Small survey firms and police units keep asking us for a hexacopter that lifts a proper camera, that they can order from the catalogue and repair themselves. I want to build 200 a year at about 5,000 euros each to make, packs included. We're a metalworking shop: we can't lay up or cure composites, and two fitters do all the assembly.

It has to carry 10 kg and take off below 25 kg all in, because above that our customers need another class of permit. With that load it should hover for 15 minutes. Customers already hold 28 inch propellers (8 mm bore, two 3 mm pin holes on a 20 mm circle) and flight settings for 1,550 mm from motor to opposite motor, so keep both. It runs on two of our 6-cell packs in series, 45.6 V: each is 92 x 206 x 65 mm, 2.5 kg and 25 Ah. They change packs in the field without tools. The payload hangs underneath on four M4 screws on a 100 mm square, is up to 250 mm tall, and needs 12 V at 1.5 A.

It travels in an estate car, so one person must take it apart without tools into pieces no longer than 800 mm and no higher than 600 mm. They'll put it together again in the dark, and half the motors turn the other way, so no motor may end up in the wrong place. It flies in rain; the body with the electronics has to meet IP54. Landings are rough: assume a level touchdown at 1 m/s, fully loaded, with no damage.

## Design

## What 25 kg asks of each arm

At the limit the aircraft weighs 25 x 9.81 = 245 N, or 41 N a rotor in hover. For climbing and control I want nearly twice that, so each motor, arm and joint is sized for 75 N. Six give 450 N, 1.8 times the weight.

The motor sits 777 mm out along its arm and the joint's mouth 359 mm out, so the joint sees 75 x 0.418 = 31 N m. A touchdown at 1 m/s brings 0.5 x 25 x 1² = 12.5 J into the landing gear.

## Layout: what comes apart, and what carries

| Question | Chosen | Alternative | Why it loses |
|---|---|---|---|
| Packing | Plug-in arms | Arms folding down | 466 mm of arm and pod hang from a joint 404 mm above ground |
| | | Arms folding sideways | The next joint is only 358 mm away, so the arms must stack in layers |
| Body | Closed shell of 1 mm aluminium | Flat plates with a cover | The cover carries nothing, yet still needs a seal at every arm |
| | | 3 mm filled nylon | 6 GPa x 3 against 70 GPa x 1: a quarter of the stiffness at 1.5 times the weight, plus large moulds for 200 a year |
| Packs | On a deck under a lid | Under the belly | 65 mm of pack leaves 8 mm below a 250 mm payload |

The cost aim settles the shell: two drawn halves, welded at the waist, need only press tools and a jig. The packs lie side by side, 189 x 206 mm, and their corners reach 140 mm from the middle. A hatch of 296 mm passes them.

The arms rise 4 degrees, and the rotor axes lean inward with them, which costs 0.24% of lift. Neighbouring propellers pass about 61 mm apart.

## An arm joint keyed to the motor's direction

A 36 mm spigot goes 60 mm into a sleeve, and a hand-turned M45 x 1.5 collar draws it home. Power and throttle connect in the same movement.

A 5 mm key pin stands above the axis on anticlockwise arms and below it on clockwise ones. It meets its hole 15 mm before home; the thread catches at 12 mm and the contacts at about 6 mm. A wrong arm held upright, or a right one upside down, therefore stops before thread or contacts engage.

That pin alone would let in a wrong arm that is also upside down, with its motor pointing at the ground and its supply reversed. So each arm has a second pin, as long as the first and on the same 13 mm radius. It stands 45 degrees from the first on anticlockwise arms and 135 on clockwise ones, which sets the pair 26 x sin 22.5° = 10 mm or 26 x sin 67.5° = 24 mm apart. However a wrong arm is turned, at most one of its pins finds a hole, and the other stops it at least 15 mm before home. Neither pair stands opposite, so a right arm fits only one way up. The second hole is 0.6 mm wider than its pin, so that the first alone sets the arm's angle.

If only the 16 mm bond in the body's nose held the sleeve, the moment would load it with about 3 kN at each end. I add a bulkhead 51 mm further in, where the load falls to 75 x 440 / 51.5 = 640 N.

The arm tube is 38 x 0.8 mm. Its section modulus is 852 mm³, so 31 N m gives 36 MPa, and about 105 MPa beside a rivet hole. 7075-T6 yields near 500 MPa and endures about 160 MPa of reversed stress, which leaves plenty for knocks.

## Rotor drives

| Need per rotor | Value | Provided |
|---|---|---|
| Hover torque at 25 kg | 2.6 x 41/75 = 1.4 N m | 1.5 N m rated |
| Full-thrust torque | 2.6 N m | 2.6 N m peak |
| Full speed | 3,600 rpm | 100 rpm/V x 45.6 V = 4,560 rpm unloaded |
| Current | 2.6/0.0955 = 27 A | 60 A controller, 30 A fuse |
| Lift on bearings | 75 N | two 6801, about 1 kN static each |

The motors drive directly: at these speeds a reducer would only add mass. Motor, controller and balanced carbon propeller are bought. The torques are estimates with almost no margin, so a thrust stand must show 41 N held without overheating and 75 N on nearly empty packs; otherwise we need a larger motor.

The controller sits under the motor in a pod with nine slots in its floor. The motor draws air in there past the controller's fins, and rain drains out. Ribs brace the four screw towers against the pod's wall, because two blades at 3,600 rpm excite them at 120 Hz. I estimate the mount's own sway at 155 Hz or more, to be tested.

## Landing gear and payload room

Each leg is a 16 x 1 mm tube with a section modulus of 166 mm³, so in 7075-T6 it yields at 83 N m. With the foot 217 mm outside its socket, that is 380 N a leg, or 1,530 N on four: six times the weight. A cross tube inside each pair of legs carries the bending from side to side, past the thin belly.

The payload plate hangs in four pairs of rubber dampers. The metal flanges below them are 18 mm across and the plate's holes 10 mm, so a torn damper cannot drop the camera. The payload's mounting face is 323 mm above ground.

## Pieces and how we make them

| Pieces | Material | Process, and what it asks |
|---|---|---|
| Body halves | 5052-H32, 1 mm | Drawn, trimmed, welded, then drilled and painted |
| Arm tubes, skids, cross tubes | 7075-T6 | Sawn tube; arm tubes and skids drilled, cross tubes turned to 13.8 mm |
| Legs | 7075-T6 | Bent soft, then aged; radii of 345 and 100 mm |
| Sleeves, spigots, collars | 6061-T6 | Turned and anodised; sleeves and spigots are drilled in two hands |
| Pods, neck cuffs | PA6-GF30 | Injection moulded; 1,200 of each a year pay for a mould each; draft on towers and ribs |
| Bulkheads, motor, backing and payload plates | 6061-T6 | Laser-cut flat |
| Leg sockets, rings, latch | 6061-T6 | Milled |
| Floor, ribs, deck | Phenolic laminate | Routed; insulates below the boards |
| Lid | PC | Thermoformed over one raised tool |
| Hinge, keeper, latch housing, tees, puck | PA12 | Powder printed, with no tooling |

## Keeping rain out and current in

A hollow silicone seal runs under the lid, O-rings close each arm joint, and a foam bung closes each tube. Apart from the payload's own, no cable runs outside.

Each pack plugs into a keyed anti-spark socket on the deck. 8 AWG leads go down to the power board, which joins the packs in series and feeds six fused outlets. A 14 AWG pair and a twisted throttle pair run to each arm. A separate 12 V converter supplies the payload through a 2 A fuse.

The satellite receiver and compass stand on a mast, about 270 mm from the middle, away from the packs' leads. A lit STOP button cuts all throttles without the processor. There is no main contactor, since one that dropped out would bring the aircraft down; pulling either pack isolates it.

## Building and mending

The shell is welded, drilled and painted first, and its contents then go in through the hatch, but for the sleeves and panel fittings, which enter from outside. Floor, ribs, bulkheads and sleeves are bonded; boards and radios follow; the deck goes in with its sockets and is screwed down. The arms are built on the bench and plugged in, and the propellers go on last. A customer replaces a whole arm by hand, one side of the landing gear by loosening the four clamps, and reaches the boards by lifting out the deck.

## Check against the brief

| Target | Verdict |
|---|---|
| 10 kg payload | To be tested: 450 N of estimated thrust against 232 N |
| Take-off below 25 kg | To be weighed: my budget is 11.85 kg without payload, but the pieces and wiring add up nearer 13.7 kg, so 23.7 kg |
| 15 minutes loaded hover | To be tested: 80% of 25 Ah at about 58 A gives 21 minutes |
| 1,550 mm, 28 inch propellers | Met: 2 x 777 x cos 4° = 1,550 mm; 8 mm pilot, two 3 mm pins on a 20 mm circle |
| Our two packs, changed without tools | Met: thumb latch, straps and plugs |
| Payload 250 mm tall, M4 on 100 mm | Met for tops up to about 130 mm wide, with 73 mm left below; wider ones are open |
| 12 V at 1.5 A | To be tested |
| Pieces up to 800 mm, 600 mm high | Met: body 720 mm with aerials unscrewed, propeller 711 mm set across its arm, height 533 mm |
| No motor in the wrong place | Met: a wrong arm's key pins are 24 - 10 = 14 mm too near or too far apart for the holes, whichever way up it is |
| Body to IP54 | To be tested |
| Touchdown at 1 m/s | To be tested: I estimate 27 J before yield against 12.5 J, plus up to 245 N x 0.035 m = 9 J if the rotors have stopped |
| 5,000 euros | Not costed; served by the welded shell, printed small parts and bought drives. Parts, packs and assembly hours must be priced before release |
| Two fitters, 200 a year | Not shown: the first build must be timed |

Weak spots still open:

- The pods are open and drained, outside the body's rating, so they rely on potted controllers and varnished windings. A running drive must be sprayed with water to prove them for rain.
- The metal airframe uses up most of the mass margin; about 1.3 kg is left, and anything beyond that must come off the airframe.
- I estimate the lowest arm vibration near 20 Hz, which the flight controller's tuning must respect; it has to be measured first.
- The leg clamps reach 3 mm below the payload's mounting face, so a payload top wider than about 130 mm must clear them. Spacers of 20 mm instead of 15 would do it; I have yet to learn how wide the customers' payloads are.

design.py (build123d, millimetres) builds the pieces and their assembly, and ends with product, the parts list, where each made piece names the folder of its shop programs. Part 1 of 3:

FILE: design.py
"""Industrial hexacopter, 1,550 mm wheelbase: monocoque body, six plug-in arms, 28 inch rotors, 12-cell supply."""

from functools import cache
from math import atan, cos, degrees, pi, radians, sin, sqrt, tan

from build123d import *


# ---- Skeleton. A station is a distance along an arm's axis from the body's middle.
ARM_COUNT, DIHEDRAL, HUB_Z, MOTOR_STATION = 6, 4, 379, 777
ARM_ANGLES = [k * 360 // ARM_COUNT for k in range(ARM_COUNT)]
BOND = 0.1  # adhesive gap

# ---- Body shell
BODY_R, FLANK_R, WAIST_Z, RIM_Z, ROOT_FILLET = 193, 48, 396, 437, 20
WALL, HATCH_R, HATCH_LIP, LIP_BEND_R, RIM_EDGE_R, CABLE_WAY_D = 1, 148, 4, 3, 6, 9
SEAM = [(0, 395.3), (196, 395.3), (212, 394.3), (600, 421.7)]  # radius, height: the halves meet where the body is widest
BELLY_Z = WAIST_Z - FLANK_R
NOSE, NOSE_R = 344.4, 23.25
NOSE_GAP = 0.6  # adhesive between the trimmed nose and the sleeve's flange
NOSE_BORE = 2 * (NOSE_R - WALL)
SOCKET_ROWS = [(160, 47, 33.5), (305, 29.5, 24.5), (323, NOSE_R, NOSE_R)]  # station, half width, half height
BUTTON_SPREAD, BUTTON_RISE, BUTTON_D = 6, 25, 12
BUTTON_FLAT, BUTTON_SEAL_T = 0.8, 1  # a flat seat, on which the seal is squeezed to the seat's depth
BLISTER_Y, BLISTER_ROWS = 170.7, [(429, 48, 12), (439, 28, 4)]  # over the hinge: height, width, depth
PORT_AT, PORT_D, PORT_L, VENT_AT, VENT_D = (102, -36), 16, 19, (-110, 0), 6  # payload socket and pressure vent

# ---- Lid
LID_Z, LID_TOP, LID_WALL, LID_SHOULDER_R = 441, 505, 1.15, 40
LID_FOOT, LID_SHOULDER = (174, 428), (130, 490)
SCALLOP_FOOT, SCALLOP_HEAD, SCALLOP_BLEND = (112, 457), (73, 520), 6
NOTCH_W, NOTCH_H = 6, 2  # two notches in the lid's edge place the hinge pad and the keeper, whose feet fill them
GASKET_R, GASKET_W, GASKET_H, GASKET_WALL, GASKET_VENT_D = 167.5, 8, 8, 0.6, 1.5  # a soft hollow D, squeezed by up to half, which follows the thin lid's edge
HINGE_Y, HINGE_Z, HINGE_W, HINGE_PIN_D, HINGE_PIN_L, GOOSE_R, GOOSE_T, LID_SWING = 172, 426, 24, 3, 20, 32, 10, 95
CHEEK_X, BRACKET_X = HINGE_W / 2 + 0.3, 23
HINGE_PAD_R, HINGE_PAD_SIZE, HINGE_PAD_DROP, HINGE_PAD_SCREWS, HINGE_FLANGE_T, HINGE_PEG_D = 38, (48, 20), 7, (36, 10), 3, 6
DETENT_D, DETENT_L, DETENT_BALL, DETENT_STROKE = 6, 15, 3.5, 1
DETENT_PUSH = DETENT_STROKE - (CHEEK_X - HINGE_W / 2)
RIM_SCREW_X, RIM_SCREW_Y = 19, 154
LATCH_W, LATCH_TAB_Y, LATCH_TAB_T, LATCH_TOP, LATCH_GROOVES, LATCH_GROOVE = 27, 168, 4, 450, (1.2, 2.8), 0.55
LATCH_NOSE_Y, LATCH_LUG_Y, LATCH_Z, LATCH_T, LATCH_BAR_T, LATCH_TRAVEL = 143, 151, 429.6, 3, 6.2, 4
LATCH_LUG_T, LATCH_LUG_H, KEEPER_BACK, KEEPER_TOP = 3, 5.5, 4.5, 43
KEEPER_PLAY, BACKSTOP_T, BACKSTOP_LEAD = 0.3, 2.5, 1.5  # a wall behind the keeper keeps its hook under the latch
SPRING_D, SPRING_WIRE, SPRING_FITTED, SPRING_FREE, SPRING_Z = 4.5, 0.5, 11, 14, LATCH_Z - 2.9

# ---- Floor, ribs and deck
PLY, FLOOR_R, DECK_R, DECK_Z = 2, 141, 145, 400
FLOOR_Z = BELLY_Z + WALL
FLOOR_TOP = FLOOR_Z + PLY
DECK_TOP = DECK_Z + PLY
RIB_R, RIB_TAB, RIB_TAB_R, RIB_WINDOW_R, RIB_WINDOW_Z = 128, 6, 134, 151, 372
RIB_LEDGE, RIB_SLOPE = 385, (155, 140)
RIB_ANGLES = [a + 30 for a in ARM_ANGLES]
POST_X, POST_Y, POST_D, POST_THREAD_L = 62, 36, 8, 12
STANDOFF_H, STANDOFF_HOLE = 6, 4.2
BOARD_Z, BOARD_T = FLOOR_TOP + STANDOFF_H, 1.6

# ---- Arm joint
COLLAR_D, COLLAR_L, COLLAR_STATION, COLLAR_FLUTES, FLUTE_D, FLUTE_R = 50, 22, 347, 24, 5, 26.9
THREAD_D, THREAD_PITCH, FIT_D, FIT_L, FIT_PLAY = 45, 1.5, 36, 60, 0.06  # M45 x 1.5, and 36 H7/e7 before anodising
THREAD_PLAY = 0.07  # each thread is cut this much slack of its basic size, and is 6g or 6H once anodised
MOUTH, WEB, PLUG_GAP, SLEEVE_D, LAND_L, SLEEVE_FLANGE_T, UNDERCUT_D, UNDERCUT_W = 359, 4, 8, 38.4, 16, 1.5, 42.8, 2.5
BULKHEAD_T, BULKHEAD_SCREW_R, SLEEVE_PIN_D, SLEEVE_PIN_L, SLEEVE_PIN_STATION = 3, 15, 2.5, 3, NOSE + NOSE_GAP - LAND_L / 2
SLEEVE_L = WEB + PLUG_GAP + FIT_L
SLEEVE_STATION, SPIGOT_STATION = MOUTH - SLEEVE_L, MOUTH - FIT_L
SPIGOT_WEB, SPIGOT_BORE, FLANGE_D, FLANGE_T, TAIL_L = 5, 33.6, 42.6, 4, 30
INSERT_D, INSERT_SCREW_Y, SOCKET_BACK, PLUG_BACK, KEY_D, KEY_R, KEY_L, KEY_PRESS = 18, 13, 5.8, 7, 5, 13, 28, 0.025  # the keys enter before the thread catches
KEY_PLAYS = 0.05, 0.3  # the first key sets the arm's angle, the second only bars wrong arms
CORD, GROOVE_W, GROOVE_DEPTH = 1.5, 2, 1.2  # O-rings
SEAL_LEAD_L, SEAL_LEAD_ANGLE, EDGE_BREAK = 1.2, 18, 0.3  # each O-ring is led in by a cone, as ISO 3601-2 asks
SEAL_LEAD = SEAL_LEAD_L * tan(radians(SEAL_LEAD_ANGLE))
TUBE_D, TUBE_END = 38, 730
TUBE_WALL, BUNG_STATION, BUNG_L = 0.8, 700, 10
TUBE_STATION = MOUTH + FLANGE_T
RIVET_D, RIVET_HOLE, SPIGOT_RIVET_STATION, POD_RIVET_STATION = 3.2, 3.3, 386, 716  # jig-drilled; the rivets clock and back up both bonds

# ---- Pod and drive; heights count from the arm's axis
POD_R, POD_RIM_R, POD_RIM, POD_FOOT_R, POD_FOOT = 48.2, 47, 29, 41, -36
POD_WALL, NECK_STATION, NECK_D, WELL_X, WELL_Y = 1.4, 703, 42.4, 20, 24
POD_RIB_T, POD_RIB_DRAFT, POD_RIB_FILLET, POD_RIB_SWEEP = 1.2, 0.55, 0.7, 10  # two ribs brace each screw tower against the cup's wall
DRAIN_D, DRAIN_OFFSET = 3, 5.6
TOWER_RADII, WELL_RADII, TOWER_TOP_T = (5.6, 4.9), (4.3, 3.65), 2  # at the foot and at the top
LIMITER_D, LIMITER_PRESS, LIMITER_BORE, LIMITER_FLANGE_D, LIMITER_FLANGE_T = 5.5, 0.05, 3.4, 7, 1
GRILLE_W, GRILLE_PITCH, GRILLE_SLOTS = 5, 7.5, (22, 24, 60, 66, 68, 66, 60, 24, 22)  # cooling air for controller and motor
CUFF_STATION, CUFF_TAPER, CUFF_D = 689, 20, 53
PLATE_Z, PLATE_T, MOTOR_PCD = 4, 4, 36
MOTOR_Z = PLATE_Z + PLATE_T
MOTOR_D, MOTOR_H, SPOKES = 87, 29, 5
PILOT_D, PILOT_H, PILOT_THREAD_L, PROP_PCD, DRIVE_PIN_D, DRIVE_PIN_L, DRIVE_PIN_SEAT = 8, 4, 11, 20, 3, 8, 4.5
SLOTS, MAGNETS, BEARING_Z, LEAD_X = 36, 42, (1, 16.5), 34
ESC_X, ESC_SIZE, ESC_FIN_H, ESC_EAR_Y, ESC_EAR_T, ESC_GAP = -9, (50, 32, 28), 10, 20, 2.5, 6
ESC_Z = PLATE_Z - ESC_GAP
PROP_D, PROP_HUB_W, PROP_HUB_T, WASHER_D, WASHER_T = 711, 30, 4.4, 28, 3
PROP_PITCH, BLADE_LAND = 234, 0.6
PROP_Z = MOTOR_Z + MOTOR_H
# Blade rows: radius, leading edge, trailing edge, thickness, share of the pitch angle
BLADE_ROWS = [(30, 15, 15, PROP_HUB_T, 0), (40, 15.5, 16, 4.4, 0.06), (52, 16.5, 20, 4.3, 0.25), (70, 18, 27.5, 4.2, 0.55), (95, 20, 37, 4, 0.88),
              (122, 21.5, 43, 3.7, 1), (150, 22, 42, 3.4, 1), (170, 21.8, 39.3, 3.2, 1), (190, 21.5, 36.5, 3, 1), (210, 21.1, 33.7, 2.8, 1),
              (230, 20.5, 31, 2.6, 1), (250, 19.8, 28.2, 2.4, 1), (270, 19, 25.4, 2.2, 1), (290, 17.9, 22.4, 2, 1),
              (310, 16.4, 19.3, 1.8, 1), (328, 14, 16.5, 1.6, 1), (343, 10, 14, 1.4, 1), (351, 4, 12.5, 1.2, 1), (PROP_D / 2, -5, 11.5, 1.1, 1)]

# ---- Landing gear
SKID_X, SKID_D, SKID_L, TEE_D, TEE_SHORT, TEE_LONG, TEE_SCREW = 311, 10, 486, 15, 9, 28, 18
SKID_Z = TEE_D / 2
LEG_D, LEG_Y, LEG_FOOT_Z, LEG_SHIN, LEG_R, LEG_SWEEP, KNEE_R = 16, 74, 17, 20, 345, 55, 100
LEG_WALL, SKID_WALL, LEG_END_X, LEG_BORE, CROSS_D, CROSS_BORE, CROSS_L = 1, 1, 64, 16.1, 13.8, 10, 206
LEG_TOP_Z = LEG_FOOT_Z + LEG_SHIN + (LEG_R - KNEE_R) * sin(radians(LEG_SWEEP)) + KNEE_R
KNEE_X = SKID_X - LEG_R + (LEG_R - KNEE_R) * cos(radians(LEG_SWEEP))
BLOCK_X, BLOCK_L, BLOCK_W, BLOCK_T, BLOCK_BOLTS, BACKING_T = 80, 28, 36, 6, (16, 28), 2
BLOCK_RISE, PINCH_DROP, LUG_W, SLIT = BELLY_Z - LEG_TOP_Z, 13.5, 13, 2.5

# ---- Antenna rings, mast and puck
RING_STATION, MAST_STATION, RING_W, RING_WALL, BEAD_W, BEAD_H = 238, 279, 26, 2, 8, 2.5
EAR_REACH, EAR_T, EAR_SCREW, RING_SPLIT = 9, 5, 6.5, 0.5
RING_BED = 0.2  # sealant between ring and socket
MAST_D, MAST_FOOT, MAST_TOP, PUCK_D, PUCK_SEAM, PUCK_TOP = 15, 36, 115, 100, 119, 135
MAST_BORE, MAST_HOLLOW, MAST_THREAD, PUCK_SCREW_R, GNSS_SCREW_R = 6, 12, 10, 42, 28
SMA_D, SMA_PITCH = 6.35, 0.706  # SMA, 1/4-36
WHIP_SEAT, WHIP_L = -38, 120
ROD_SEAT, ROD_LEAN, ROD_TURN, ROD_L = (3, 20, -31), 38, 36, 270

# ---- Supply, avionics and payload mount
PACK_SIZE, PACK_X, GRIP_T, GRIP_YS = (92, 206, 65), 48.5, 5, (-88, 0, 88)
PACK_Z = DECK_TOP + GRIP_T
STRAP_W, STRAP_T, STRAP_Y = 20, 1.2, 62
INLET_X, INLET_Y, INLET_SCREW_X, INLET_H, INLET_PITCH = 30, -126, 17, 14, 12
INLET_SIZE, INLET_FLANGE_T, PACK_PLUG_H = (24.4, 12.4), 5, 18
POWER_APOTHEM, POWER_HOLE_R, OUTLET_R, THROTTLE_AT = 57, 54, 46, (51, 14)
TERMINAL_Y, TERMINAL_PITCH, TERMINAL_W, TERMINAL_H, TERMINAL_HOLE, RING_LUG_T = -16, 16, 14, 12, 4.4, 1
TERMINAL_WASHER_D, TERMINAL_WASHER_BORE, TERMINAL_WASHER_T = 11, 5.3, 1.2  # DIN 6796, M5
REGULATOR_Y, REGULATOR_SIZE, REGULATOR_HOLES = -102, (70, 44), (62, 36)
FC_Y, FC_SIZE, FC_HOLES, FC_DAMPER_H, FC_PLATE_T, FC_TRAY_H, FC_COVER_H = 102, (72, 42), (64, 34), 8, 2, 2.6, 4.5
FC_Z = BOARD_Z + FC_DAMPER_H + FC_PLATE_T
FC_PORTS = {"J1": (12, -16.5, 0, 6), "J2": (-9, -16.5, 0, 10), "J3": (-18, 16.5, 180, 6), "J4": (-1, 16.5, 180, 8),
            "J5": (31.5, 6, 90, 4), "J6": (31.5, -6, 90, 4), "J7": (-31.5, 6, 270, 4), "J8": (-31.5, -6, 270, 4)}  # x, y, turn, pins
FC_USB = (20, 15.5)
FC_NETS = {"J1": ["+5VA", "+5VA", "+5VB", "+5VB", "GND", "GND"], "J2": ["VOLTS", "CURRENT", "GND", "M1", "M2", "M3", "M4", "M5", "M6", "GND"],
           "J3": ["+5VG", "GPS_TX", "GPS_RX", "SCL", "SDA", "GND"], "J4": ["ARM", "ARMED_LAMP", "GND", "STOP", "STOP", "LIVE_LAMP", "GND", "GND"],
           "J5": [None, "VID_TX", "VID_RX", "GND"], "J6": [None, "PAY_TX", "PAY_RX", "GND"],
           "J7": ["+5VR", "RC_TX", "RC_RX", "GND"], "J8": ["+5VT", "TEL_TX", "TEL_RX", "GND"]}
RADIO_X, RADIO_Y, RADIO_SIZE, RADIO_PORT_X, RADIO_SMA, VIDEO_PORT_Y = 100, 35, (44, 28, 13), -15, (28, 0, 8), 6.5
TIE_MOUNT_R, TIE_MOUNT_W, TIE_MOUNT_H, LOOM_MOUNTS = 134.5, 12.5, 3.4, [(57, 56), (-57, 56), (57, -56)]
DAMPER_H, PAYLOAD_T, PAYLOAD_SQUARE, PAYLOAD_SPACER_L = 15, 4, 100, 15
KEYHOLES, KEYHOLE_SLIDE, KEYHOLE_ENTRY = (64, 64), 16, 9
LOCK_THREAD, LOCK_L, LOCK_HEAD_D, LOCK_HEAD_T, LOCK_WASHER_T = 10, 9, 18, 5, 1.6
DAMPER_D, DAMPER_NECK, DAMPER_SLEEVE_D, DAMPER_FLANGE_T = 18, 10, 7, 2
PAYLOAD_Z = BELLY_Z - (DAMPER_H + PAYLOAD_T) / 2

UP, DOWN = (Align.CENTER, Align.CENTER, Align.MIN), (Align.CENTER, Align.CENTER, Align.MAX)
CUT = Mode.SUBTRACT


def corners(width, depth, x=0, y=0):
    return [(x + i * width / 2, y + j * depth / 2) for i, j in ((1, 1), (-1, 1), (-1, -1), (1, -1))]


def polar(radius, angles):
    return [(radius * cos(radians(a)), radius * sin(radians(a))) for a in angles]


def turned(angle, x, y):
    return x * cos(radians(angle)) - y * sin(radians(angle)), x * sin(radians(angle)) + y * cos(radians(angle))


POSTS = corners(2 * POST_X, 2 * POST_Y)
BLOCKS = corners(2 * BLOCK_X, 2 * LEG_Y)
LEG_BOLTS = [p for at in BLOCKS for p in corners(*BLOCK_BOLTS, *at)]
BELLY_HOLES = [(LEG_BOLTS + POSTS, 4.5), ([PORT_AT], PORT_D + 0.2), ([VENT_AT], VENT_D)]
RIM_SCREWS = corners(2 * RIM_SCREW_X, 2 * RIM_SCREW_Y)
POWER_HOLES = polar(POWER_HOLE_R, RIB_ANGLES)
BOARD_SCREWS = POWER_HOLES + corners(*REGULATOR_HOLES, 0, REGULATOR_Y)
FC_SCREWS = corners(*FC_HOLES, 0, FC_Y)
WELLS = corners(2 * WELL_X, 2 * WELL_Y)
DRAINS = corners(2 * (WELL_X + DRAIN_OFFSET), 2 * (WELL_Y + DRAIN_OFFSET))
MOTOR_HOLES = polar(MOTOR_PCD / 2, (45, 135, 225, 315))
PROP_HOLES = polar(PROP_PCD / 2, (90, 270))
ESC_HOLES = [(ESC_X, ESC_EAR_Y), (ESC_X, -ESC_EAR_Y)]
INSERT_HOLES = [(0, INSERT_SCREW_Y), (0, -INSERT_SCREW_Y)]
BULKHEAD_HOLES = polar(BULKHEAD_SCREW_R, (45, 225))
CCW_KEYS, CW_KEYS = polar(KEY_R, (180, 135)), polar(KEY_R, (0, 135))  # the first key is above the axis on anticlockwise arms, below it on clockwise ones
PAYLOAD_HOLES, LOCK_AT = corners(PAYLOAD_SQUARE, PAYLOAD_SQUARE), corners(*KEYHOLES, -KEYHOLE_SLIDE / 2)[2]
TERMINAL_BLOCKS, TERMINAL_POLES = [(s * TERMINAL_PITCH, TERMINAL_Y) for s in (1, -1)], [(s * TERMINAL_PITCH / 2, 0) for s in (1, -1)]
TERMINALS = [(x + pole, y) for x, y in TERMINAL_BLOCKS for pole, _ in TERMINAL_POLES]
INLETS = [(INLET_X, INLET_Y), (-INLET_X, INLET_Y)]
INLET_SCREWS = [(x + s * INLET_SCREW_X, y) for x, y in INLETS for s in (1, -1)]
PUCK_SCREWS, GNSS_SCREWS = polar(PUCK_SCREW_R, (0, 120, 240)), polar(GNSS_SCREW_R, (60, 180, 300))

ALONG = Rot(0, 90, 0)  # lays a turned piece's axis along the arm
FLIP = Rot(180, 0, 0)
LID_SLOPE = degrees(atan((LID_SHOULDER[1] - LID_FOOT[1]) / (LID_FOOT[0] - LID_SHOULDER[0])))
HINGE_PAD = Rot(-LID_SLOPE, 0, 0) * Pos(0, -HINGE_PAD_R, -HINGE_PAD_DROP)  # the face where hinge arm and pad meet, from the hinge's axis
DETENTS = [Pos(s * CHEEK_X, -GOOSE_R, 0) * Rot(0, -90 * s, 0) for s in (1, -1)]
ARMS = [Rot(0, 0, a) * Pos(0, 0, HUB_Z) * Rot(0, -DIHEDRAL, 0) for a in ARM_ANGLES]
PODS = [arm * Pos(MOTOR_STATION, 0, 0) for arm in ARMS]
RINGS = [arm * Pos(RING_STATION, 0, 0) for arm in ARMS[1:3]]
MAST = ARMS[3] * Pos(MAST_STATION, 0, 0)
WHIP_ON_RING = Pos(0, 0, WHIP_SEAT) * FLIP
ROD_ON_RING = Pos(*ROD_SEAT) * Rot(0, 0, ROD_TURN) * Rot(0, 180 - ROD_LEAN, 0)
JACKS = [RINGS[0] * WHIP_ON_RING, RINGS[1] * WHIP_ON_RING, MAST * ROD_ON_RING]
CABLE_WAYS = [*JACKS, MAST * Pos(0, 0, MAST_FOOT)]
BUTTONS = [Rot(0, 0, 90 + s * BUTTON_SPREAD) * Pos(BODY_R - FLANK_R, 0, WAIST_Z) * Rot(0, 90 - BUTTON_RISE, 0) * Pos(0, 0, FLANK_R - BUTTON_FLAT) for s in (-1, 1)]
SLEEVE_PINS = [arm * Pos(SLEEVE_PIN_STATION, 0, -NOSE_R) * FLIP for arm in ARMS]


def radial(radius, z, *angles):
    """Places on a round piece's side that face outward."""
    return [Rot(0, 0, a) * Pos(radius, 0, z) * ALONG for a in angles]


SPIGOT_RIVETS, POD_RIVETS = radial(TUBE_D / 2, SPIGOT_RIVET_STATION - TUBE_STATION, 0), radial(NECK_D / 2, POD_RIVET_STATION - TUBE_STATION, 90, 270)  # on the tube


def half_section(*points):
    """Half the section of a round piece, as (radius, height) points."""
    with BuildSketch(Plane.XZ, mode=Mode.PRIVATE) as section:
        with BuildLine():
            Polyline(*points, close=True)
        make_face()
    return section.sketch


# ======== Body

@cache
def hull(inset=0, nose=NOSE):
    """The body's closed skin, or the room inside it."""
    with BuildPart(mode=Mode.PRIVATE) as socket:
        for station, wide, high in (*SOCKET_ROWS, (nose, NOSE_R, NOSE_R)):
            with BuildSketch(Plane.YZ.offset(station)):
                Ellipse(wide - inset, high - inset)
        loft(ruled=True)
    with BuildPart(mode=Mode.PRIVATE) as skin:
        between = Plane.XZ.rotated((0, 0, RIB_ANGLES[0]))
        with BuildSketch(between) as section:
            flank = [(BODY_R - FLANK_R + x, WAIST_Z + z) for x, z in polar(FLANK_R - inset, range(-90, 91, 15))]
            with BuildLine():
                Spline(*flank, tangents=((1, 0), (-1, 0)))
                Polyline(flank[-1], (0, flank[-1][1]), (0, flank[0][1]), flank[0])
            make_face()
            with Locations((0, RIM_Z - inset)):
                Rectangle(2 * BODY_R, 20, align=(Align.CENTER, Align.MIN), mode=CUT)
                RectangleRounded(2 * (HATCH_R + inset), 2 * (HATCH_LIP + LIP_BEND_R), LIP_BEND_R - WALL + inset, mode=CUT)
            for k, radius in ((-1, RIM_EDGE_R), (0, LIP_BEND_R)):
                fillet(section.vertices().group_by(Axis.Y)[-1].sort_by(Axis.X)[k], radius - inset)
        revolve(axis=Axis.Z)
        add([arm * socket.part for arm in ARMS])
        fillet(skin.edges().filter_by(GeomType.BSPLINE).sort_by(SortBy.LENGTH)[-ARM_COUNT:], ROOT_FILLET + inset)
        for z, wide, deep in BLISTER_ROWS:
            with BuildSketch(Plane((0, BLISTER_Y, z - inset))):
                SlotOverall(wide - inset, deep - 1.4 * inset)
        loft()
        with Locations([at * Pos(0, 0, -inset) for at in BUTTONS]):
            Box(24, 42, 3, align=UP, mode=CUT)
    return skin.part


def under_seam(rise=0):
    """All that lies under the seam, which runs round the body's waist and along its sockets."""
    with BuildPart(mode=Mode.PRIVATE) as under:
        revolve(half_section((0, 0), *((r, z + rise) for r, z in SEAM), (SEAM[-1][0], 0)), Axis.Z)
    return under.part.rotate(Axis.Z, 25)


def latch_slot():
    with BuildSketch(mode=Mode.PRIVATE) as slot:
        with Locations((0, 0.5 - LATCH_TAB_Y)):
            RectangleRounded(LATCH_W + 3, LATCH_TAB_T + LATCH_TRAVEL + 4, 2.2, align=(Align.CENTER, Align.MAX))
    return slot.sketch


@cache
def monocoque():
    outside, room, seam = hull(), hull(WALL, NOSE + 1), Rot(0, 0, 37)
    with BuildPart(mode=Mode.PRIVATE) as shell:
        add(outside)
        add(room, mode=CUT)
        with Locations((0, 0, RIM_Z - HATCH_LIP)):
            Cylinder(HATCH_R + 2 * WALL, 10, align=DOWN, mode=CUT)
        with BuildSketch(Plane.XY.offset(RIM_Z)):
            add(latch_slot())
        extrude(amount=-12, mode=CUT)
        with Locations([at * seam for at in BUTTONS]):
            Hole(BUTTON_D / 2 + 0.1, 5)
        with Locations([at * seam for at in CABLE_WAYS]):
            Hole(CABLE_WAY_D / 2, 18)  # cable ways under the rings
        with Locations([at * seam for at in SLEEVE_PINS]):
            Hole(SLEEVE_PIN_D / 2 + 0.05, 3)
        for spots, z, d in ((RIM_SCREWS, RIM_Z, 3.4), *((spots, FLOOR_Z, d) for spots, d in BELLY_HOLES)):
            with Locations([(x, y, z) for x, y in spots]):
                Hole(d / 2, WALL + 1)
    return shell.part


def shell_half(mode):
    whole, under = monocoque(), under_seam()
    with BuildPart() as half:
        add(whole)
        add(under, mode=mode)
    return half.part


def make_lower_shell():
    return shell_half(Mode.INTERSECT)


def make_upper_shell():
    return shell_half(CUT)


def make_bulkhead():  # bonded in the socket, where it carries the sleeve's inner end
    wide, high = (half - WALL - BOND for half in socket_oval(SLEEVE_STATION))
    with BuildPart() as bulkhead:
        with BuildSketch():
            Ellipse(high, wide)
            Circle(INSERT_D / 2 + 1, mode=CUT)
            SlotCenterToCenter(2 * KEY_R, KEY_D + 1, mode=CUT)
            SlotCenterPoint(tuple(v / 2 for v in CW_KEYS[1]), CW_KEYS[1], KEY_D + 1, mode=CUT)
            SlotCenterToCenter(2 * INSERT_SCREW_Y, 4, rotation=90, mode=CUT)  # room for the keys and the connector screws' tips
        extrude(amount=BULKHEAD_T)
        with Locations([Pos(x, y, 0) * FLIP for x, y in BULKHEAD_HOLES]):
            CounterSinkHole(1.7, 3.4, counter_sink_angle=90)
    return bulkhead.part


def make_floor():
    with BuildPart() as floor:
        with BuildSketch():
            Circle(FLOOR_R)
            Circle(44, mode=CUT)
            with Locations((0, FC_Y), (0, REGULATOR_Y)):
                RectangleRounded(40, 44, 8, mode=CUT)
            with PolarLocations(96, 2):
                RectangleRounded(66, 34, 10, mode=CUT)
            with Locations(corners(72, 124)):
                Circle(13, mode=CUT)
            with Locations(*corners(110, 206), PORT_AT):
                Circle(13.5, mode=CUT)
            with PolarLocations(RIB_TAB_R, ARM_COUNT, RIB_ANGLES[0]):
                SlotOverall(RIB_TAB + 2.6, PLY + 2 * BOND, mode=CUT)
            with Locations(LEG_BOLTS + POSTS):
                Circle(2.25, mode=CUT)
            with Locations(BOARD_SCREWS + FC_SCREWS):
                Circle(STANDOFF_HOLE / 2, mode=CUT)
        extrude(amount=PLY)
    return floor.part


def make_rib():
    with BuildPart() as rib:
        with BuildSketch() as outline:
            with BuildLine():
                Polyline((RIB_R, FLOOR_TOP), (BODY_R, FLOOR_TOP), (BODY_R, RIB_LEDGE), (RIB_SLOPE[0], RIB_LEDGE), (RIB_SLOPE[1], DECK_Z), (RIB_R, DECK_Z), close=True)
            make_face()
            fillet(outline.vertices().sort_by_distance((RIB_SLOPE[0], RIB_LEDGE, 0))[0], 6)
            with Locations((0, WAIST_Z)):
                SlotOverall(2 * (BODY_R - WALL - BOND), 2 * (FLANK_R - WALL - BOND), mode=Mode.INTERSECT)
            with Locations((RIB_TAB_R, FLOOR_TOP)):
                Rectangle(RIB_TAB, 2 * PLY - 0.4)
                with GridLocations(RIB_TAB + 3, 0, 2, 1):
                    Circle(1.5, mode=CUT)
            with Locations((RIB_WINDOW_R, RIB_WINDOW_Z)):
                SlotOverall(30, 18, mode=CUT)
        extrude(Pos(-RIB_R, -FLOOR_TOP) * outline.sketch, amount=PLY)
    return rib.part


def make_deck():
    with BuildPart() as deck:
        with BuildSketch():
            Circle(DECK_R)
            with Locations(corners(56, 58)[:2]):
                RectangleRounded(44, 34, 8, mode=CUT)
            with Locations((0, TERMINAL_Y - 10)):  # the inlets' lugs are screwed on through this window
                RectangleRounded(100, 36, 8, mode=CUT)
            with PolarLocations(118, 2):
                RectangleRounded(28, 84, 13, mode=CUT)
            with Locations((0, 110)):
                RectangleRounded(120, 22, 10, mode=CUT)
            for y, notch in ((DECK_R, (60, 26)), (-DECK_R, (42, 17))):  # it lifts out past hinge and latch
                with Locations((0, y)):
                    RectangleRounded(*notch, 3, mode=CUT)
            with GridLocations(PACK_X + PACK_SIZE[0] / 2 + STRAP_T, 2 * STRAP_Y, 3, 2):
                RectangleRounded(5, STRAP_W + 5, 2.2, mode=CUT)
            with Locations(INLETS):
                RectangleRounded(25, 13, 3, mode=CUT)
            with Locations(INLET_SCREWS):
                Circle(1.7, mode=CUT)
            with Locations(POSTS):
                Circle(2.25, mode=CUT)
        extrude(amount=PLY)
    return deck.part


def make_deck_post():
    length = DECK_Z - FLOOR_TOP
    with BuildPart() as post:
        Cylinder(POST_D / 2, length, align=UP)
        chamfer(post.edges().filter_by(GeomType.CIRCLE), 0.4)
        Hole(1.65)
        with Locations((0, 0, 0), (0, 0, length)):
            Hole(2, POST_THREAD_L)
    return post.part


# ======== Lid, hinge and latch

@cache
def dome(inset=0):
    """The lid's skin, or the room under it."""
    (foot_r, foot_z), (shoulder_r, shoulder_z) = LID_FOOT, LID_SHOULDER
    with BuildPart(mode=Mode.PRIVATE) as skin:
        with BuildSketch(Plane.XZ) as section:
            with BuildLine():
                Polyline((-shoulder_r, shoulder_z), (-foot_r, foot_z), LID_FOOT, LID_SHOULDER)
                ThreePointArc(LID_SHOULDER, (0, LID_TOP), (-shoulder_r, shoulder_z))
            make_face()
            fillet(section.vertices().group_by(Axis.Y)[-1], LID_SHOULDER_R)
            if inset:
                offset(amount=-inset)
            split(bisect_by=Plane.YZ)
        revolve(axis=Axis.Z)
        with BuildSketch(Plane.XZ) as scallop:
            Polygon(SCALLOP_FOOT, (BODY_R, SCALLOP_FOOT[1]), (BODY_R, SCALLOP_HEAD[1]), SCALLOP_HEAD, align=None)
            fillet(scallop.vertices().sort_by_distance((*SCALLOP_FOOT, 0))[0], 3)
            if inset:
                offset(amount=inset)
            mirror(about=Plane.YZ)
        extrude(amount=BODY_R, both=True, mode=CUT)
        fillet(skin.edges(Select.NEW), SCALLOP_BLEND - inset)
    return skin.part


def make_lid():
    outside, room = dome(), dome(LID_WALL)
    with BuildPart() as lid:
        add(outside)
        add(room, mode=CUT)
        split(bisect_by=Plane.XY.offset(LID_Z))
        with Locations((0, 0, LID_Z)):
            Box(NOTCH_W, 2 * BODY_R, NOTCH_H, align=UP, mode=CUT)
    return lid.part


def make_lid_gasket():  # as the shut lid flattens it; its ends are bonded together
    high = LID_Z - RIM_Z + 0.2
    with BuildPart() as gasket:
        with BuildSketch(Plane.XZ) as section:
            with Locations((GASKET_R, 0)):
                Rectangle(GASKET_W, high, align=(Align.MAX, Align.MIN))
            fillet(section.vertices().group_by(Axis.Y)[-1], 2)
            offset(section.face(), -GASKET_WALL, mode=CUT)
        revolve(axis=Axis.Z)
        with Locations(radial(GASKET_R - GASKET_W, high / 2, *ARM_ANGLES)):  # they let its air out, into the body
            Hole(GASKET_VENT_D / 2, GASKET_W / 2)
    return gasket.part


def lid_tongue(side):
    """A rib down the lid's inside, whose foot fills the notch in the lid's edge. side: 1 front, -1 rear."""
    outside, room = dome(), dome(LID_WALL + BOND)
    with BuildPart(mode=Mode.PRIVATE) as tongue:
        with BuildSketch(Plane.YZ):
            Polygon(*[(side * y, LID_Z + z) for y, z in ((161, 0), (170, 0), (170, 14), (151, 14))][::side], align=None)
        extrude(amount=NOTCH_W / 2 - BOND, both=True)
        add(room, mode=Mode.INTERSECT)
        with Locations((0, side * 165.5, LID_Z)):
            Box(NOTCH_W - 2 * BOND, 8, NOTCH_H - BOND, align=UP)
        add(outside, mode=Mode.INTERSECT)
    return tongue.part


def lip_room():
    """What the hatch's turned-down lip takes."""
    return Solid.make_cylinder(HATCH_R + LIP_BEND_R + 0.2, 20, Plane.XY.offset(RIM_Z - HATCH_LIP - 0.5))


def make_hinge_bracket():
    top, stop = RIM_Z - WALL - HINGE_Z, GOOSE_T / 2
    with BuildPart() as bracket:
        with BuildSketch(Plane.YZ):
            Polygon((-GOOSE_R, -5), (2, -5), (4.5, -2.5), (4.5, -1), (-5.5, top), (-22.5, top), (-22.5, stop - 0.5), (-GOOSE_R, stop - 0.5), align=None)
        extrude(amount=BRACKET_X, both=True)
        with Locations((0, 0, stop)):
            Box(2 * CHEEK_X, 80, 20, align=DOWN, mode=CUT)  # the bridge above is the lid's stop
        with Locations(DETENTS):
            Cylinder(5.5, DETENT_L, align=DOWN)
            Hole(DETENT_D / 2 - 0.5, DETENT_L)  # sintered at the core size, and tapped M6
        with Locations(ALONG):
            Cylinder(stop + 0.5, 2 * CHEEK_X, mode=CUT)
            Hole(HINGE_PIN_D / 2 - 0.03)
        add(Pos(0, -HINGE_Y, -HINGE_Z) * lip_room(), mode=CUT)
        with Locations([(x, y - HINGE_Y, top) for x, y in RIM_SCREWS[:2]]):
            Hole(1.15, 10)
    return bracket.part


def make_hinge_arm():  # a gooseneck round the hatch's lip
    elbow = turned(180 + LID_SWING, GOOSE_R, 0)
    with BuildPart() as arm:
        with BuildSketch(Plane.YZ):
            SlotArc(Edge.make_circle(GOOSE_R, start_angle=130, end_angle=180 + LID_SWING), GOOSE_T)
        extrude(amount=HINGE_W / 2, both=True)
        with Locations(HINGE_PAD):
            Box(HINGE_W, 2 * HINGE_PAD_R, 20, align=UP, mode=CUT)
            Box(*HINGE_PAD_SIZE, HINGE_FLANGE_T, align=DOWN)
            Cone(HINGE_PEG_D / 2, HINGE_PEG_D / 2 - 0.3, 2, align=UP)
            with GridLocations(*HINGE_PAD_SCREWS, 2, 2):
                Hole(1.6, HINGE_FLANGE_T)
        with BuildSketch(Plane.YZ):
            SlotCenterPoint((elbow[0] / 2, elbow[1] / 2), elbow, GOOSE_T)
        extrude(amount=HINGE_W / 2, both=True)
        with Locations(radial(HINGE_W / 2, 0, 0, 180)):
            Hole(HINGE_PIN_D / 2 + 0.17, HINGE_PIN_L - BRACKET_X + HINGE_W / 2 + 0.6)
        with Locations([Pos(0, *elbow) * side for side in radial(HINGE_W / 2, 0, 0, 180)]):  # the detents drop in here when the lid stands open
            Cone(0, 0.4 * DETENT_BALL, 0.4 * DETENT_BALL, align=DOWN, mode=CUT)
    return arm.part


def make_hinge_pad():
    room, tongue = (Pos(0, -HINGE_Y, -HINGE_Z) * shape for shape in (dome(LID_WALL + BOND), lid_tongue(1)))
    with BuildPart() as pad:
        with Locations(HINGE_PAD):
            Box(*HINGE_PAD_SIZE, 15, align=UP)
            Hole(HINGE_PEG_D / 2 + 0.1, 2.5)
            with GridLocations(*HINGE_PAD_SCREWS, 2, 2):
                Hole(1.15)
        add(room, mode=Mode.INTERSECT)
        add(tongue)
    return pad.part


def make_latch():
    tab, lug, top = LATCH_NOSE_Y - LATCH_TAB_Y, LATCH_NOSE_Y - LATCH_LUG_Y, LATCH_TOP - LATCH_Z
    with BuildPart() as latch:
        with BuildSketch(Plane.YZ):
            Polygon((0, 0), (0, 1), (-2, LATCH_T), (lug, LATCH_T), (lug, LATCH_BAR_T), (tab, LATCH_BAR_T), (tab, top), (tab - LATCH_TAB_T, top), (tab - LATCH_TAB_T, 0),
                    (lug - LATCH_LUG_T, 0), (lug - LATCH_LUG_T, -LATCH_LUG_H), (lug, -LATCH_LUG_H), (lug, 0), align=None)
            with Locations([(tab - y, top) for y in LATCH_GROOVES]):  # grip for a wet or gloved finger
                RegularPolygon(LATCH_GROOVE, 4, mode=CUT)
        extrude(amount=LATCH_W / 2, both=True)
    return latch.part


def make_latch_housing():
    top, lug, deep, back = RIM_Z - WALL - LATCH_Z, LATCH_NOSE_Y - LATCH_LUG_Y, 14, KEEPER_BACK + KEEPER_PLAY
    with BuildPart(mode=Mode.PRIVATE) as flank:
        with BuildSketch(Plane.XZ):
            SlotOverall(2 * (BODY_R - WALL - 2 * BOND), 2 * (FLANK_R - WALL - 2 * BOND))
            split(bisect_by=Plane.YZ)
        revolve(axis=Axis.Z)
    with BuildPart() as housing:
        with BuildSketch(Plane.XY.offset(top)):
            with Locations((0, lug - 15.5)):
                RectangleRounded(2 * RIM_SCREW_X + 8, 36, 2)
            with Locations((0, back + BACKSTOP_T)):  # cheeks and backstop, which hold the keeper sideways and from behind
                RectangleRounded(2 * RIM_SCREW_X, 19, 2, align=(Align.CENTER, Align.MAX))
        extrude(amount=-deep)
        with Locations((0, back, top)):
            for long, down in ((90, top + 0.1), (back + 5.5, deep)):
                Box(LATCH_W + 0.5, long, down, align=(Align.CENTER, Align.MAX, Align.MAX), mode=CUT)
        with BuildSketch(Plane.YZ):  # the backstop's lead-in
            Polygon((back, 0), (back + BACKSTOP_LEAD, LATCH_T), (back, LATCH_T), align=None)
        extrude(amount=LATCH_W / 2 + 0.25, both=True, mode=CUT)
        add(Pos(0, LATCH_NOSE_Y, WAIST_Z - LATCH_Z) * flank.part, mode=Mode.INTERSECT)  # its tail closes the slot from below; rain runs off over the flank
        add(Pos(0, LATCH_NOSE_Y, -LATCH_Z) * lip_room(), mode=CUT)
        with Locations((0, lug - (LATCH_LUG_T + LATCH_TRAVEL) / 2, 0)):
            Box(LATCH_W + 0.5, LATCH_LUG_T + LATCH_TRAVEL, 6, align=DOWN, mode=CUT)  # its ends stop the lug
        with Locations((0, lug - LATCH_LUG_T - SPRING_FITTED / 2, 0)):
            Box(SPRING_D + 0.5, SPRING_FITTED, LATCH_Z - SPRING_Z + SPRING_D / 2 + 0.1, align=DOWN, mode=CUT)
        with Locations([(x, y + LATCH_NOSE_Y, top) for x, y in RIM_SCREWS[2:]]):
            Hole(1.15, 10)
    return housing.part


def make_keeper():
    room, tongue = (Pos(0, LATCH_NOSE_Y, -LATCH_Z) * shape for shape in (dome(LID_WALL + BOND), lid_tongue(-1)))
    root, tip = 15, -7
    with BuildPart() as keeper:
        with BuildSketch(Plane.YZ):
            Polygon((KEEPER_BACK, root), (KEEPER_BACK, KEEPER_TOP), (-20, KEEPER_TOP), (-20, root), align=None)
            Polygon((-11, root + 3), (1.5, root + 3), (1.5, root + 21), align=None, mode=CUT)
        extrude(amount=LATCH_W / 2, both=True)
        add(room, mode=Mode.INTERSECT)
        add(tongue)
        with BuildSketch(Plane.YZ):  # the hook, whose ramp pushes the latch back
            Polygon((-3, 0), (-3, -1), (1, tip), (KEEPER_BACK, tip), (KEEPER_BACK, root), (0.5, root), (0.5, 0), align=None)
        extrude(amount=LATCH_W / 2, both=True)
        with BuildSketch(Plane.XZ):  # lead-in between the cheeks
            Polygon((LATCH_W / 2 - 3, tip), (LATCH_W / 2, tip), (LATCH_W / 2, -1), align=None)
            mirror(about=Plane.YZ)
        extrude(amount=KEEPER_BACK, both=True, mode=CUT)
    return keeper.part


def make_latch_spring():
    with BuildPart() as spring:
        Cylinder(SPRING_D / 2, SPRING_FITTED, align=UP)
        Hole(SPRING_D / 2 - SPRING_WIRE)
    return spring.part


# ======== Arm joint

LAND_R, SHOULDER_Z = NOSE_BORE / 2 - BOND, NOSE + NOSE_GAP - SLEEVE_STATION
UNDERCUT_Z = SHOULDER_Z + SLEEVE_FLANGE_T
THREAD_Z = UNDERCUT_Z + UNDERCUT_W
SLEEVE_SHANK = [(SLEEVE_D / 2 - 0.5, 0), (SLEEVE_D / 2, 0.5), (SLEEVE_D / 2, SHOULDER_Z - LAND_L - 3), (LAND_R, SHOULDER_Z - LAND_L), (LAND_R, SHOULDER_Z),
                (NOSE_R - EDGE_BREAK, SHOULDER_Z), (NOSE_R, SHOULDER_Z + EDGE_BREAK)]
SLEEVE_FLANGE = [(NOSE_R, UNDERCUT_Z - EDGE_BREAK), (NOSE_R - EDGE_BREAK, UNDERCUT_Z)]
SLEEVE_THREAD = [(UNDERCUT_D / 2, UNDERCUT_Z), (UNDERCUT_D / 2, THREAD_Z), (THREAD_D / 2, THREAD_Z), (THREAD_D / 2, SLEEVE_L - 1), (THREAD_D / 2 - 1, SLEEVE_L)]
SLEEVE_PIN_HOLES = radial(LAND_R, SLEEVE_PIN_STATION - SLEEVE_STATION, 0)
SLEEVE_INSIDE = [(FIT_D / 2 + 0.8, SLEEVE_L), (FIT_D / 2, SLEEVE_L - 2), (FIT_D / 2, WEB), (INSERT_D / 2, WEB), (INSERT_D / 2, 0)]
PIN_R, TAIL_R, SPIGOT_L = (FIT_D - FIT_PLAY) / 2, TUBE_D / 2 - TUBE_WALL - BOND, FIT_L + FLANGE_T + TAIL_L
SPIGOT_OUTSIDE = [(PIN_R - 0.5, 0), (PIN_R, 0.5), (PIN_R, FIT_L), (FLANGE_D / 2, FIT_L), (FLANGE_D / 2, FIT_L + FLANGE_T), (TAIL_R, FIT_L + FLANGE_T),
                  (TAIL_R, SPIGOT_L - 0.5), (TAIL_R - 0.5, SPIGOT_L)]
SPIGOT_INSIDE = [(SPIGOT_BORE / 2, SPIGOT_L), (SPIGOT_BORE / 2, SPIGOT_WEB), (INSERT_D / 2, SPIGOT_WEB)]
SPIGOT_MOUTH = [(INSERT_D / 2, SEAL_LEAD_L), (INSERT_D / 2 + SEAL_LEAD, 0)]  # leads the plug seal in
TUBE_NOSE = [(TUBE_D / 2 - SEAL_LEAD, 0), (TUBE_D / 2, SEAL_LEAD_L)]  # leads the collar ring on
SPIGOT_RIVET_HOLES = radial(TAIL_R, SPIGOT_RIVET_STATION - SPIGOT_STATION, 0)
LIP_Z, LIP_R = TUBE_STATION - COLLAR_STATION, TUBE_D / 2 + 0.2
DRAG_Z = (LIP_Z + COLLAR_L) / 2
COLLAR_OUTSIDE = [(COLLAR_D / 2 - 1, 0), (COLLAR_D / 2, 2), (COLLAR_D / 2, COLLAR_L - 2), (COLLAR_D / 2 - 1, COLLAR_L)]
RELIEF_W, RELIEF_R = 3, THREAD_D / 2 + 0.2


def sleeve(keys):
    with BuildPart() as sleeve:
        revolve(half_section(*SLEEVE_SHANK, *SLEEVE_FLANGE, *SLEEVE_THREAD, *SLEEVE_INSIDE), Axis.Z)
        for (x, y), play in zip(keys, KEY_PLAYS):
            with Locations((x, y, WEB)):
                Hole(KEY_D / 2 + play, WEB)
                Cone(KEY_D / 2, KEY_D / 2 + 1, 1, align=DOWN, mode=CUT)
        for spots, d in ((INSERT_HOLES, 2.5), (BULKHEAD_HOLES, 3)):
            with Locations([(x, y, WEB) for x, y in spots]):
                Hole(d / 2, WEB)
        with Locations(SLEEVE_PIN_HOLES):
            Hole(SLEEVE_PIN_D / 2, SLEEVE_PIN_L - WALL)
    return sleeve.part


def make_sleeve_ccw():
    return sleeve(CCW_KEYS)


def make_sleeve_cw():
    return sleeve(CW_KEYS)


def spigot(keys):
    with BuildPart() as spigot:
        revolve(half_section(*SPIGOT_OUTSIDE, *SPIGOT_INSIDE, *SPIGOT_MOUTH), Axis.Z)
        with BuildSketch(Plane.XZ):
            with Locations((FIT_D / 2, SPIGOT_WEB / 2)):
                Rectangle(2 * GROOVE_DEPTH, GROOVE_W)
        revolve(axis=Axis.Z, mode=CUT)
        with Locations([(x, y, SPIGOT_WEB) for x, y in keys]):
            Hole((KEY_D - KEY_PRESS) / 2, SPIGOT_WEB)
        with Locations([(x, y, SPIGOT_WEB) for x, y in INSERT_HOLES]):
            Hole(1.25, SPIGOT_WEB)
        with Locations(SPIGOT_RIVET_HOLES):
            Hole(RIVET_HOLE / 2, 3)
    return spigot.part


def make_spigot_ccw():
    return spigot(CCW_KEYS)


def make_spigot_cw():
    return spigot(CW_KEYS)


def make_collar():
    with BuildPart() as collar:
        revolve(half_section(*COLLAR_OUTSIDE, (LIP_R, COLLAR_L), (LIP_R, LIP_Z), (RELIEF_R, LIP_Z), (RELIEF_R, LIP_Z - RELIEF_W),
                             (THREAD_D / 2, LIP_Z - RELIEF_W), (THREAD_D / 2, 0)), Axis.Z)
        with Locations((0, 0, DRAG_Z)):
            Cylinder(TUBE_D / 2 + GROOVE_DEPTH, GROOVE_W, mode=CUT)
        with PolarLocations(FLUTE_R, COLLAR_FLUTES, 180 / COLLAR_FLUTES):
            Hole(FLUTE_D / 2)
    return collar.part


def make_arm_tube():
    with BuildPart() as tube:
        Cylinder(TUBE_D / 2, TUBE_END - TUBE_STATION, align=UP)
        Hole(TUBE_D / 2 - TUBE_WALL)
        revolve(half_section(*TUBE_NOSE, (TUBE_D / 2, 0)), Axis.Z, mode=CUT)
        with Locations(SPIGOT_RIVETS + POD_RIVETS):
            Hole(RIVET_HOLE / 2, 5)
    return tube.part


# ======== Pod and rotor

NECK_X, TUBE_STOP_X = NECK_STATION - MOTOR_STATION, TUBE_END - MOTOR_STATION


@cache
def pod_cup():
    with BuildPart(mode=Mode.PRIVATE) as cup:
        with BuildSketch(Plane.XZ) as section:
            with BuildLine():
                Polyline((POD_FOOT_R, POD_FOOT), (0, POD_FOOT), (0, POD_RIM), (POD_RIM_R, POD_RIM), (POD_R, 0))
                TangentArc((POD_R, 0), (POD_FOOT_R, POD_FOOT), tangent=(-0.02, -1))
            make_face()
            fillet(section.vertices().sort_by_distance((POD_FOOT_R, POD_FOOT, 0))[0], 6)
        revolve(axis=Axis.Z)
    return cup.part


def pod_ribs():
    """Their tops lie level with the towers', and sweep up into the wall beyond the motor plate."""
    height = PLATE_Z - POD_FOOT
    with BuildPart(mode=Mode.PRIVATE) as ribs:
        for x, y in WELLS:
            for outward in (Vector(x, 0), Vector(0, y)):
                with BuildSketch(Plane((x, y, POD_FOOT), x_dir=outward.rotate(Axis.Z, 90), z_dir=outward)):
                    Trapezoid(POD_RIB_T + 2 * height * tan(radians(POD_RIB_DRAFT)), height + POD_RIB_SWEEP, 90 - POD_RIB_DRAFT, align=(Align.CENTER, Align.MIN))
                extrude(amount=POD_R)
        with BuildSketch(Plane.XZ):
            with Locations((0, PLATE_Z)):
                RectangleRounded(2 * POD_RIM_R, POD_RIM, POD_RIB_SWEEP, align=(Align.CENTER, Align.MIN))
            split(bisect_by=Plane.YZ)
        revolve(axis=Axis.Z, mode=CUT)
    return ribs.part


@cache
def pod_room():
    """What the core forms: the cup's inside round four screw towers and their ribs."""
    floor, ribs = POD_FOOT + POD_WALL, pod_ribs()
    with BuildPart(mode=Mode.PRIVATE) as room:
        with BuildSketch(Plane.XZ) as section:
            with BuildLine():
                Polyline((POD_FOOT_R - 1, floor), (0, floor), (0, POD_RIM), (POD_RIM_R - POD_WALL, POD_RIM), (45, -18))
                RadiusArc((45, -18), (POD_FOOT_R - 1, floor), 100)
            make_face()
            fillet(section.vertices().sort_by_distance((POD_FOOT_R - 1, floor, 0))[0], 4.5)
        cup_edges = revolve(axis=Axis.Z).edges()
        with Locations([(x, y, floor - 1) for x, y in WELLS]):
            Cone(*TOWER_RADII, PLATE_Z - floor + 1, align=UP, mode=CUT)
        add(ribs, mode=CUT)
        roots = [edge for edge in room.edges() if (edge @ 0.5).Z < 0 and min(old.distance_to(edge @ 0.5) for old in cup_edges) > 0.01]
        fillet(roots, POD_RIB_FILLET)
    return room.part

def neck_bore(beyond=1, stock=0, draft=0):
    """The tube's seat, its stop and the cable way; the slide forms them with stock and draft, and the seat is then bored."""
    seat_r, start = TUBE_D / 2 + BOND - stock, NECK_X - beyond
    with BuildPart(mode=Mode.PRIVATE) as bore:
        revolve(half_section((0, start), (seat_r + (TUBE_STOP_X - start) * tan(radians(draft)), start), (seat_r, TUBE_STOP_X), (17.6, TUBE_STOP_X + 0.9), (17.4, -39), (0, -39)), Axis.Z)
    return ALONG * bore.part


def pod_moulding(bore):
    cup, room = pod_cup(), pod_room()
    with BuildPart(mode=Mode.PRIVATE) as pod:
        add(cup)
        with BuildSketch(Plane.YZ):
            Circle(NECK_D / 2)
        extrude(amount=NECK_X)
        add([room, bore], mode=CUT)
        with Locations([(x, y, POD_FOOT) for x, y in WELLS]):  # screw wells
            Cone(*WELL_RADII, PLATE_Z - TOWER_TOP_T - POD_FOOT, align=UP, mode=CUT)
            Cylinder(LIMITER_D / 2, PLATE_Z - POD_FOOT, align=UP, mode=CUT)
        with BuildSketch(Plane.XY.offset(POD_FOOT)):  # the bell draws air in here, past the controller's fins; rain drains out
            for place, length in zip(GridLocations(0, GRILLE_PITCH, 1, len(GRILLE_SLOTS)).local_locations, GRILLE_SLOTS):
                with Locations(place):
                    SlotOverall(length, GRILLE_W)
        extrude(amount=POD_WALL, mode=CUT)
        with Locations(DRAINS):  # rain leaves the pocket behind each tower's ribs
            Hole(DRAIN_D / 2)
    return pod.part


def make_pod():
    moulding = pod_moulding(neck_bore())
    with BuildPart() as pod:
        add(moulding)
        with Locations(Pos(POD_RIVET_STATION - MOTOR_STATION, 0, 0) * Rot(90, 0, 0)):
            Hole(RIVET_HOLE / 2)
    return pod.part


LIMITER_R = (LIMITER_D + LIMITER_PRESS) / 2
LIMITER_SHANK = [(LIMITER_R - EDGE_BREAK, 0), (LIMITER_R, -EDGE_BREAK), (LIMITER_R, -TOWER_TOP_T)]


def make_compression_limiter():  # pressed into a tower's top, so that the screw clamps metal on metal
    foot, bore, flange = -TOWER_TOP_T - LIMITER_FLANGE_T, LIMITER_BORE / 2, LIMITER_FLANGE_D / 2
    with BuildPart() as limiter:
        revolve(half_section((bore, foot), (bore, 0), *LIMITER_SHANK, (flange, -TOWER_TOP_T), (flange, foot)), Axis.Z)
    return limiter.part


def cuff_skin(length=70):
    with BuildPart(mode=Mode.PRIVATE) as skin:
        revolve(half_section((0, 0), (TUBE_D / 2 + 1, 0), (CUFF_D / 2, CUFF_TAPER), (CUFF_D / 2 + (length - CUFF_TAPER) * tan(radians(0.8)), length), (0, length)), Axis.Z)
        fillet(skin.edges().filter_by(GeomType.CIRCLE).sort_by(Axis.Z)[1], 12)
    return skin.part


def cuff_room(length=70):
    inner_r, seat_r = CUFF_D / 2 - 1.2, TUBE_D / 2 + BOND
    with BuildPart(mode=Mode.PRIVATE) as room:
        revolve(half_section((0, 0), (seat_r, 0), (seat_r + 0.05, 4), (seat_r + 1, 4), (inner_r, CUFF_TAPER),
                             (inner_r + (length - CUFF_TAPER) * tan(radians(0.8)), length), (0, length)), Axis.Z)
        fillet(room.edges().filter_by(GeomType.CIRCLE).sort_by(Axis.Z)[-2], 11)
    return room.part


def cuff_saddle():
    """The pod's girth, which the cuff's open end is shaped to."""
    return Pos(0, 0, MOTOR_STATION - CUFF_STATION) * ALONG * Pos(0, 0, -60) * Solid.make_cylinder(POD_R + BOND, 120, Plane(origin=(0, 0, 0), x_dir=(-1, 0, 0)))


def make_neck_cuff():
    skin, room, saddle = cuff_skin(), cuff_room(), cuff_saddle()
    with BuildPart() as cuff:
        add(skin)
        add([room, saddle], mode=CUT)
    return cuff.part


def make_motor_plate():
    with BuildPart() as plate:
        with BuildSketch():
            RectangleRounded(2 * WELL_X + 10, 2 * WELL_Y + 10, 5)
            with PolarLocations(WELL_X + 7, 2):
                RectangleRounded(10, 32, 4, mode=CUT)
            Circle(8, mode=CUT)
            with Locations(WELLS + ESC_HOLES):
                Circle(1.5, mode=CUT)
        extrude(amount=PLATE_T)
        with Locations([Pos(x, y, 0) * FLIP for x, y in MOTOR_HOLES]):
            CounterSinkHole(2.25, 4.5, counter_sink_angle=90)
    return plate.part


def blade_lines(row, hand):
    """Points of one blade section, from the leading edge to the trailing one: back, mean line, face."""
    radius, lead, trail, thick, share = row
    slope = tan(share * atan(PROP_PITCH / (2 * pi * radius)))
    lines = [], [], []
    for t in (0, 0.06, 0.16, 0.3, 0.5, 0.75, 1):
        x = t * (lead + trail) - lead
        foil = 2.6 * sqrt(t) * (1 - t)
        half = (BLADE_LAND + (thick - BLADE_LAND) * (1 + (foil - 1) * min(1, 2 * share))) / 2
        mean = PROP_HUB_T / 2 - x * slope + 0.18 * share * (lead + trail) * t * (1 - t)
        for line, side in zip(lines, (1, 0, -1)):
            line.append((hand * x, radius, mean + side * half))
    return lines


def blade_section(row, hand):
    back, _, face = blade_lines(row, hand)
    steps = [0, 0.06, 0.16, 0.3, 0.5, 0.75, 1]
    return Face(Wire([Edge.make_spline(back, parameters=steps), Edge.make_line(back[-1], face[-1]),
                      Edge.make_spline(face[::-1], parameters=[1 - t for t in steps[::-1]]), Edge.make_line(face[0], back[0])]))


def propeller(hand):
    """hand 1 turns anticlockwise from above, -1 clockwise."""
    with BuildPart() as prop:
        blade = loft([blade_section(row, hand) for row in BLADE_ROWS])
        Box(PROP_HUB_W, 2 * BLADE_ROWS[0][0], PROP_HUB_T, align=UP)
        add(blade.rotate(Axis.Z, 180))
        Hole(PILOT_D / 2 + 0.05, PROP_HUB_T)
        with Locations(PROP_HOLES):
            Hole(DRIVE_PIN_D / 2 + 0.05, PROP_HUB_T)
    return prop.part


def make_propeller_ccw():
    return propeller(1)


def make_propeller_cw():
    return propeller(-1)


def make_propeller_washer():
    with BuildPart() as washer:
        Cylinder(WASHER_D / 2, WASHER_T, align=UP)
        Hole(2.65)
    return washer.part


# ======== Landing gear

def make_leg():
    with BuildPart() as leg:
        with BuildLine(Plane.XZ):
            shin = Line((0, 0), (0, LEG_SHIN))
            bow = JernArc(shin @ 1, shin % 1, LEG_R, LEG_SWEEP)
            knee = JernArc(bow @ 1, bow % 1, KNEE_R, 90 - LEG_SWEEP)
            Line(knee @ 1, (LEG_END_X - SKID_X, LEG_TOP_Z - LEG_FOOT_Z))
        with BuildSketch():
            Circle(LEG_D / 2)
            Circle(LEG_D / 2 - LEG_WALL, mode=CUT)
        sweep()
    return leg.part


CROSS_OUTSIDE = [(CROSS_D / 2 - 0.3, 0), (CROSS_D / 2, 1.5), (CROSS_D / 2, CROSS_L - 1.5), (CROSS_D / 2 - 0.3, CROSS_L)]


def make_cross_tube():  # takes the landing moment from leg to leg, past the belly
    with BuildPart() as tube:
        revolve(half_section(*CROSS_OUTSIDE, (CROSS_BORE / 2, CROSS_L), (CROSS_BORE / 2, 0)), Axis.Z)
    return tube.part


def leg_socket_outline():
    with BuildSketch(mode=Mode.PRIVATE) as outline:
        Circle(LEG_D / 2 + 2.2)
        with Locations((0, BLOCK_RISE - BLOCK_T / 2)):
            Rectangle(BLOCK_W, BLOCK_T)
        with Locations((0, -PINCH_DROP + 2)):
            Rectangle(LUG_W, 12)
        with Locations((0, BLOCK_RISE + 5)):
            Rectangle(BLOCK_W, 10, mode=CUT)
        fillet([v for v in outline.vertices() if abs(Vector(v).length - LEG_D / 2 - 2.2) < 0.01 and 1 < abs(v.Y) < BLOCK_RISE - 1], 3.2)
    return outline.sketch


def make_leg_socket():  # a slit clamp under the belly
    with BuildPart() as socket:
        extrude(Plane.YZ * leg_socket_outline(), amount=BLOCK_L / 2, both=True)
        with Locations(Pos(BLOCK_L / 2, 0, 0) * ALONG):
            CounterSinkHole(LEG_BORE / 2, LEG_D / 2 + 0.5, counter_sink_angle=90)
        Box(BLOCK_L, SLIT, 30, align=DOWN, mode=CUT)
        with Locations([(x, y, BLOCK_RISE) for x, y in corners(*BLOCK_BOLTS)]):
            Hole(2, 10)
        with Locations(Pos(0, 0, -PINCH_DROP) * Rot(90, 0, 0)):
            Hole(2)
            Cylinder(2.25, LUG_W, align=UP, mode=CUT)
    return socket.part


def make_tee():
    shoulder = LEG_FOOT_Z - SKID_Z
    stub_r = LEG_D / 2 - LEG_WALL - BOND
    with BuildPart() as tee:
        with BuildSketch(Plane.XZ.offset(-TEE_SHORT)):
            Circle(TEE_D / 2)
        extrude(amount=TEE_SHORT + TEE_LONG)
        revolve(half_section((0, 0), (7, 0), (LEG_D / 2, shoulder), (stub_r, shoulder), (stub_r, shoulder + LEG_SHIN - 1), (stub_r - 1, shoulder + LEG_SHIN), (0, shoulder + LEG_SHIN)), Axis.Z)
        with Locations(Pos(0, -TEE_SCREW, 0) * Rot(0, -90, 0)):
            Cylinder(3, TEE_D / 2 + 0.1, align=UP)
            Cylinder(1.2, TEE_D, align=UP, mode=CUT)
        with Locations(Pos(0, TEE_SHORT, 0) * Rot(-90, 0, 0), Pos(0, -TEE_LONG, 0) * Rot(90, 0, 0)):
            CounterSinkHole(SKID_D / 2 + 0.1, SKID_D / 2 + 0.6, counter_sink_angle=90)
    return tee.part


def make_skid():
    with BuildPart() as skid:
        with BuildSketch(Plane.XZ):
            Circle(SKID_D / 2)
            Circle(SKID_D / 2 - SKID_WALL, mode=CUT)
        extrude(amount=SKID_L / 2, both=True)
        with Locations([Pos(0, y - TEE_SCREW, 0) * Rot(0, -90, 0) for y in (LEG_Y, -LEG_Y)]):
            Cylinder(0.875, SKID_D, align=UP, mode=CUT)
    return skid.part


def make_backing_plate():
    with BuildPart() as plate:
        with BuildSketch():
            RectangleRounded(BLOCK_L, BLOCK_W + 4, 6)
            Circle(7, mode=CUT)
            with Locations(corners(*BLOCK_BOLTS)):
                Circle(2.25, mode=CUT)
        extrude(amount=BACKING_T)
    return plate.part


# ======== Rings, mast and puck

def socket_oval(station):
    """Half width and half height of an arm socket's outside."""
    (s0, a0, b0), (s1, a1, b1) = SOCKET_ROWS[:2]
    t = (station - s0) / (s1 - s0)
    return a0 + (a1 - a0) * t, b0 + (b1 - b0) * t
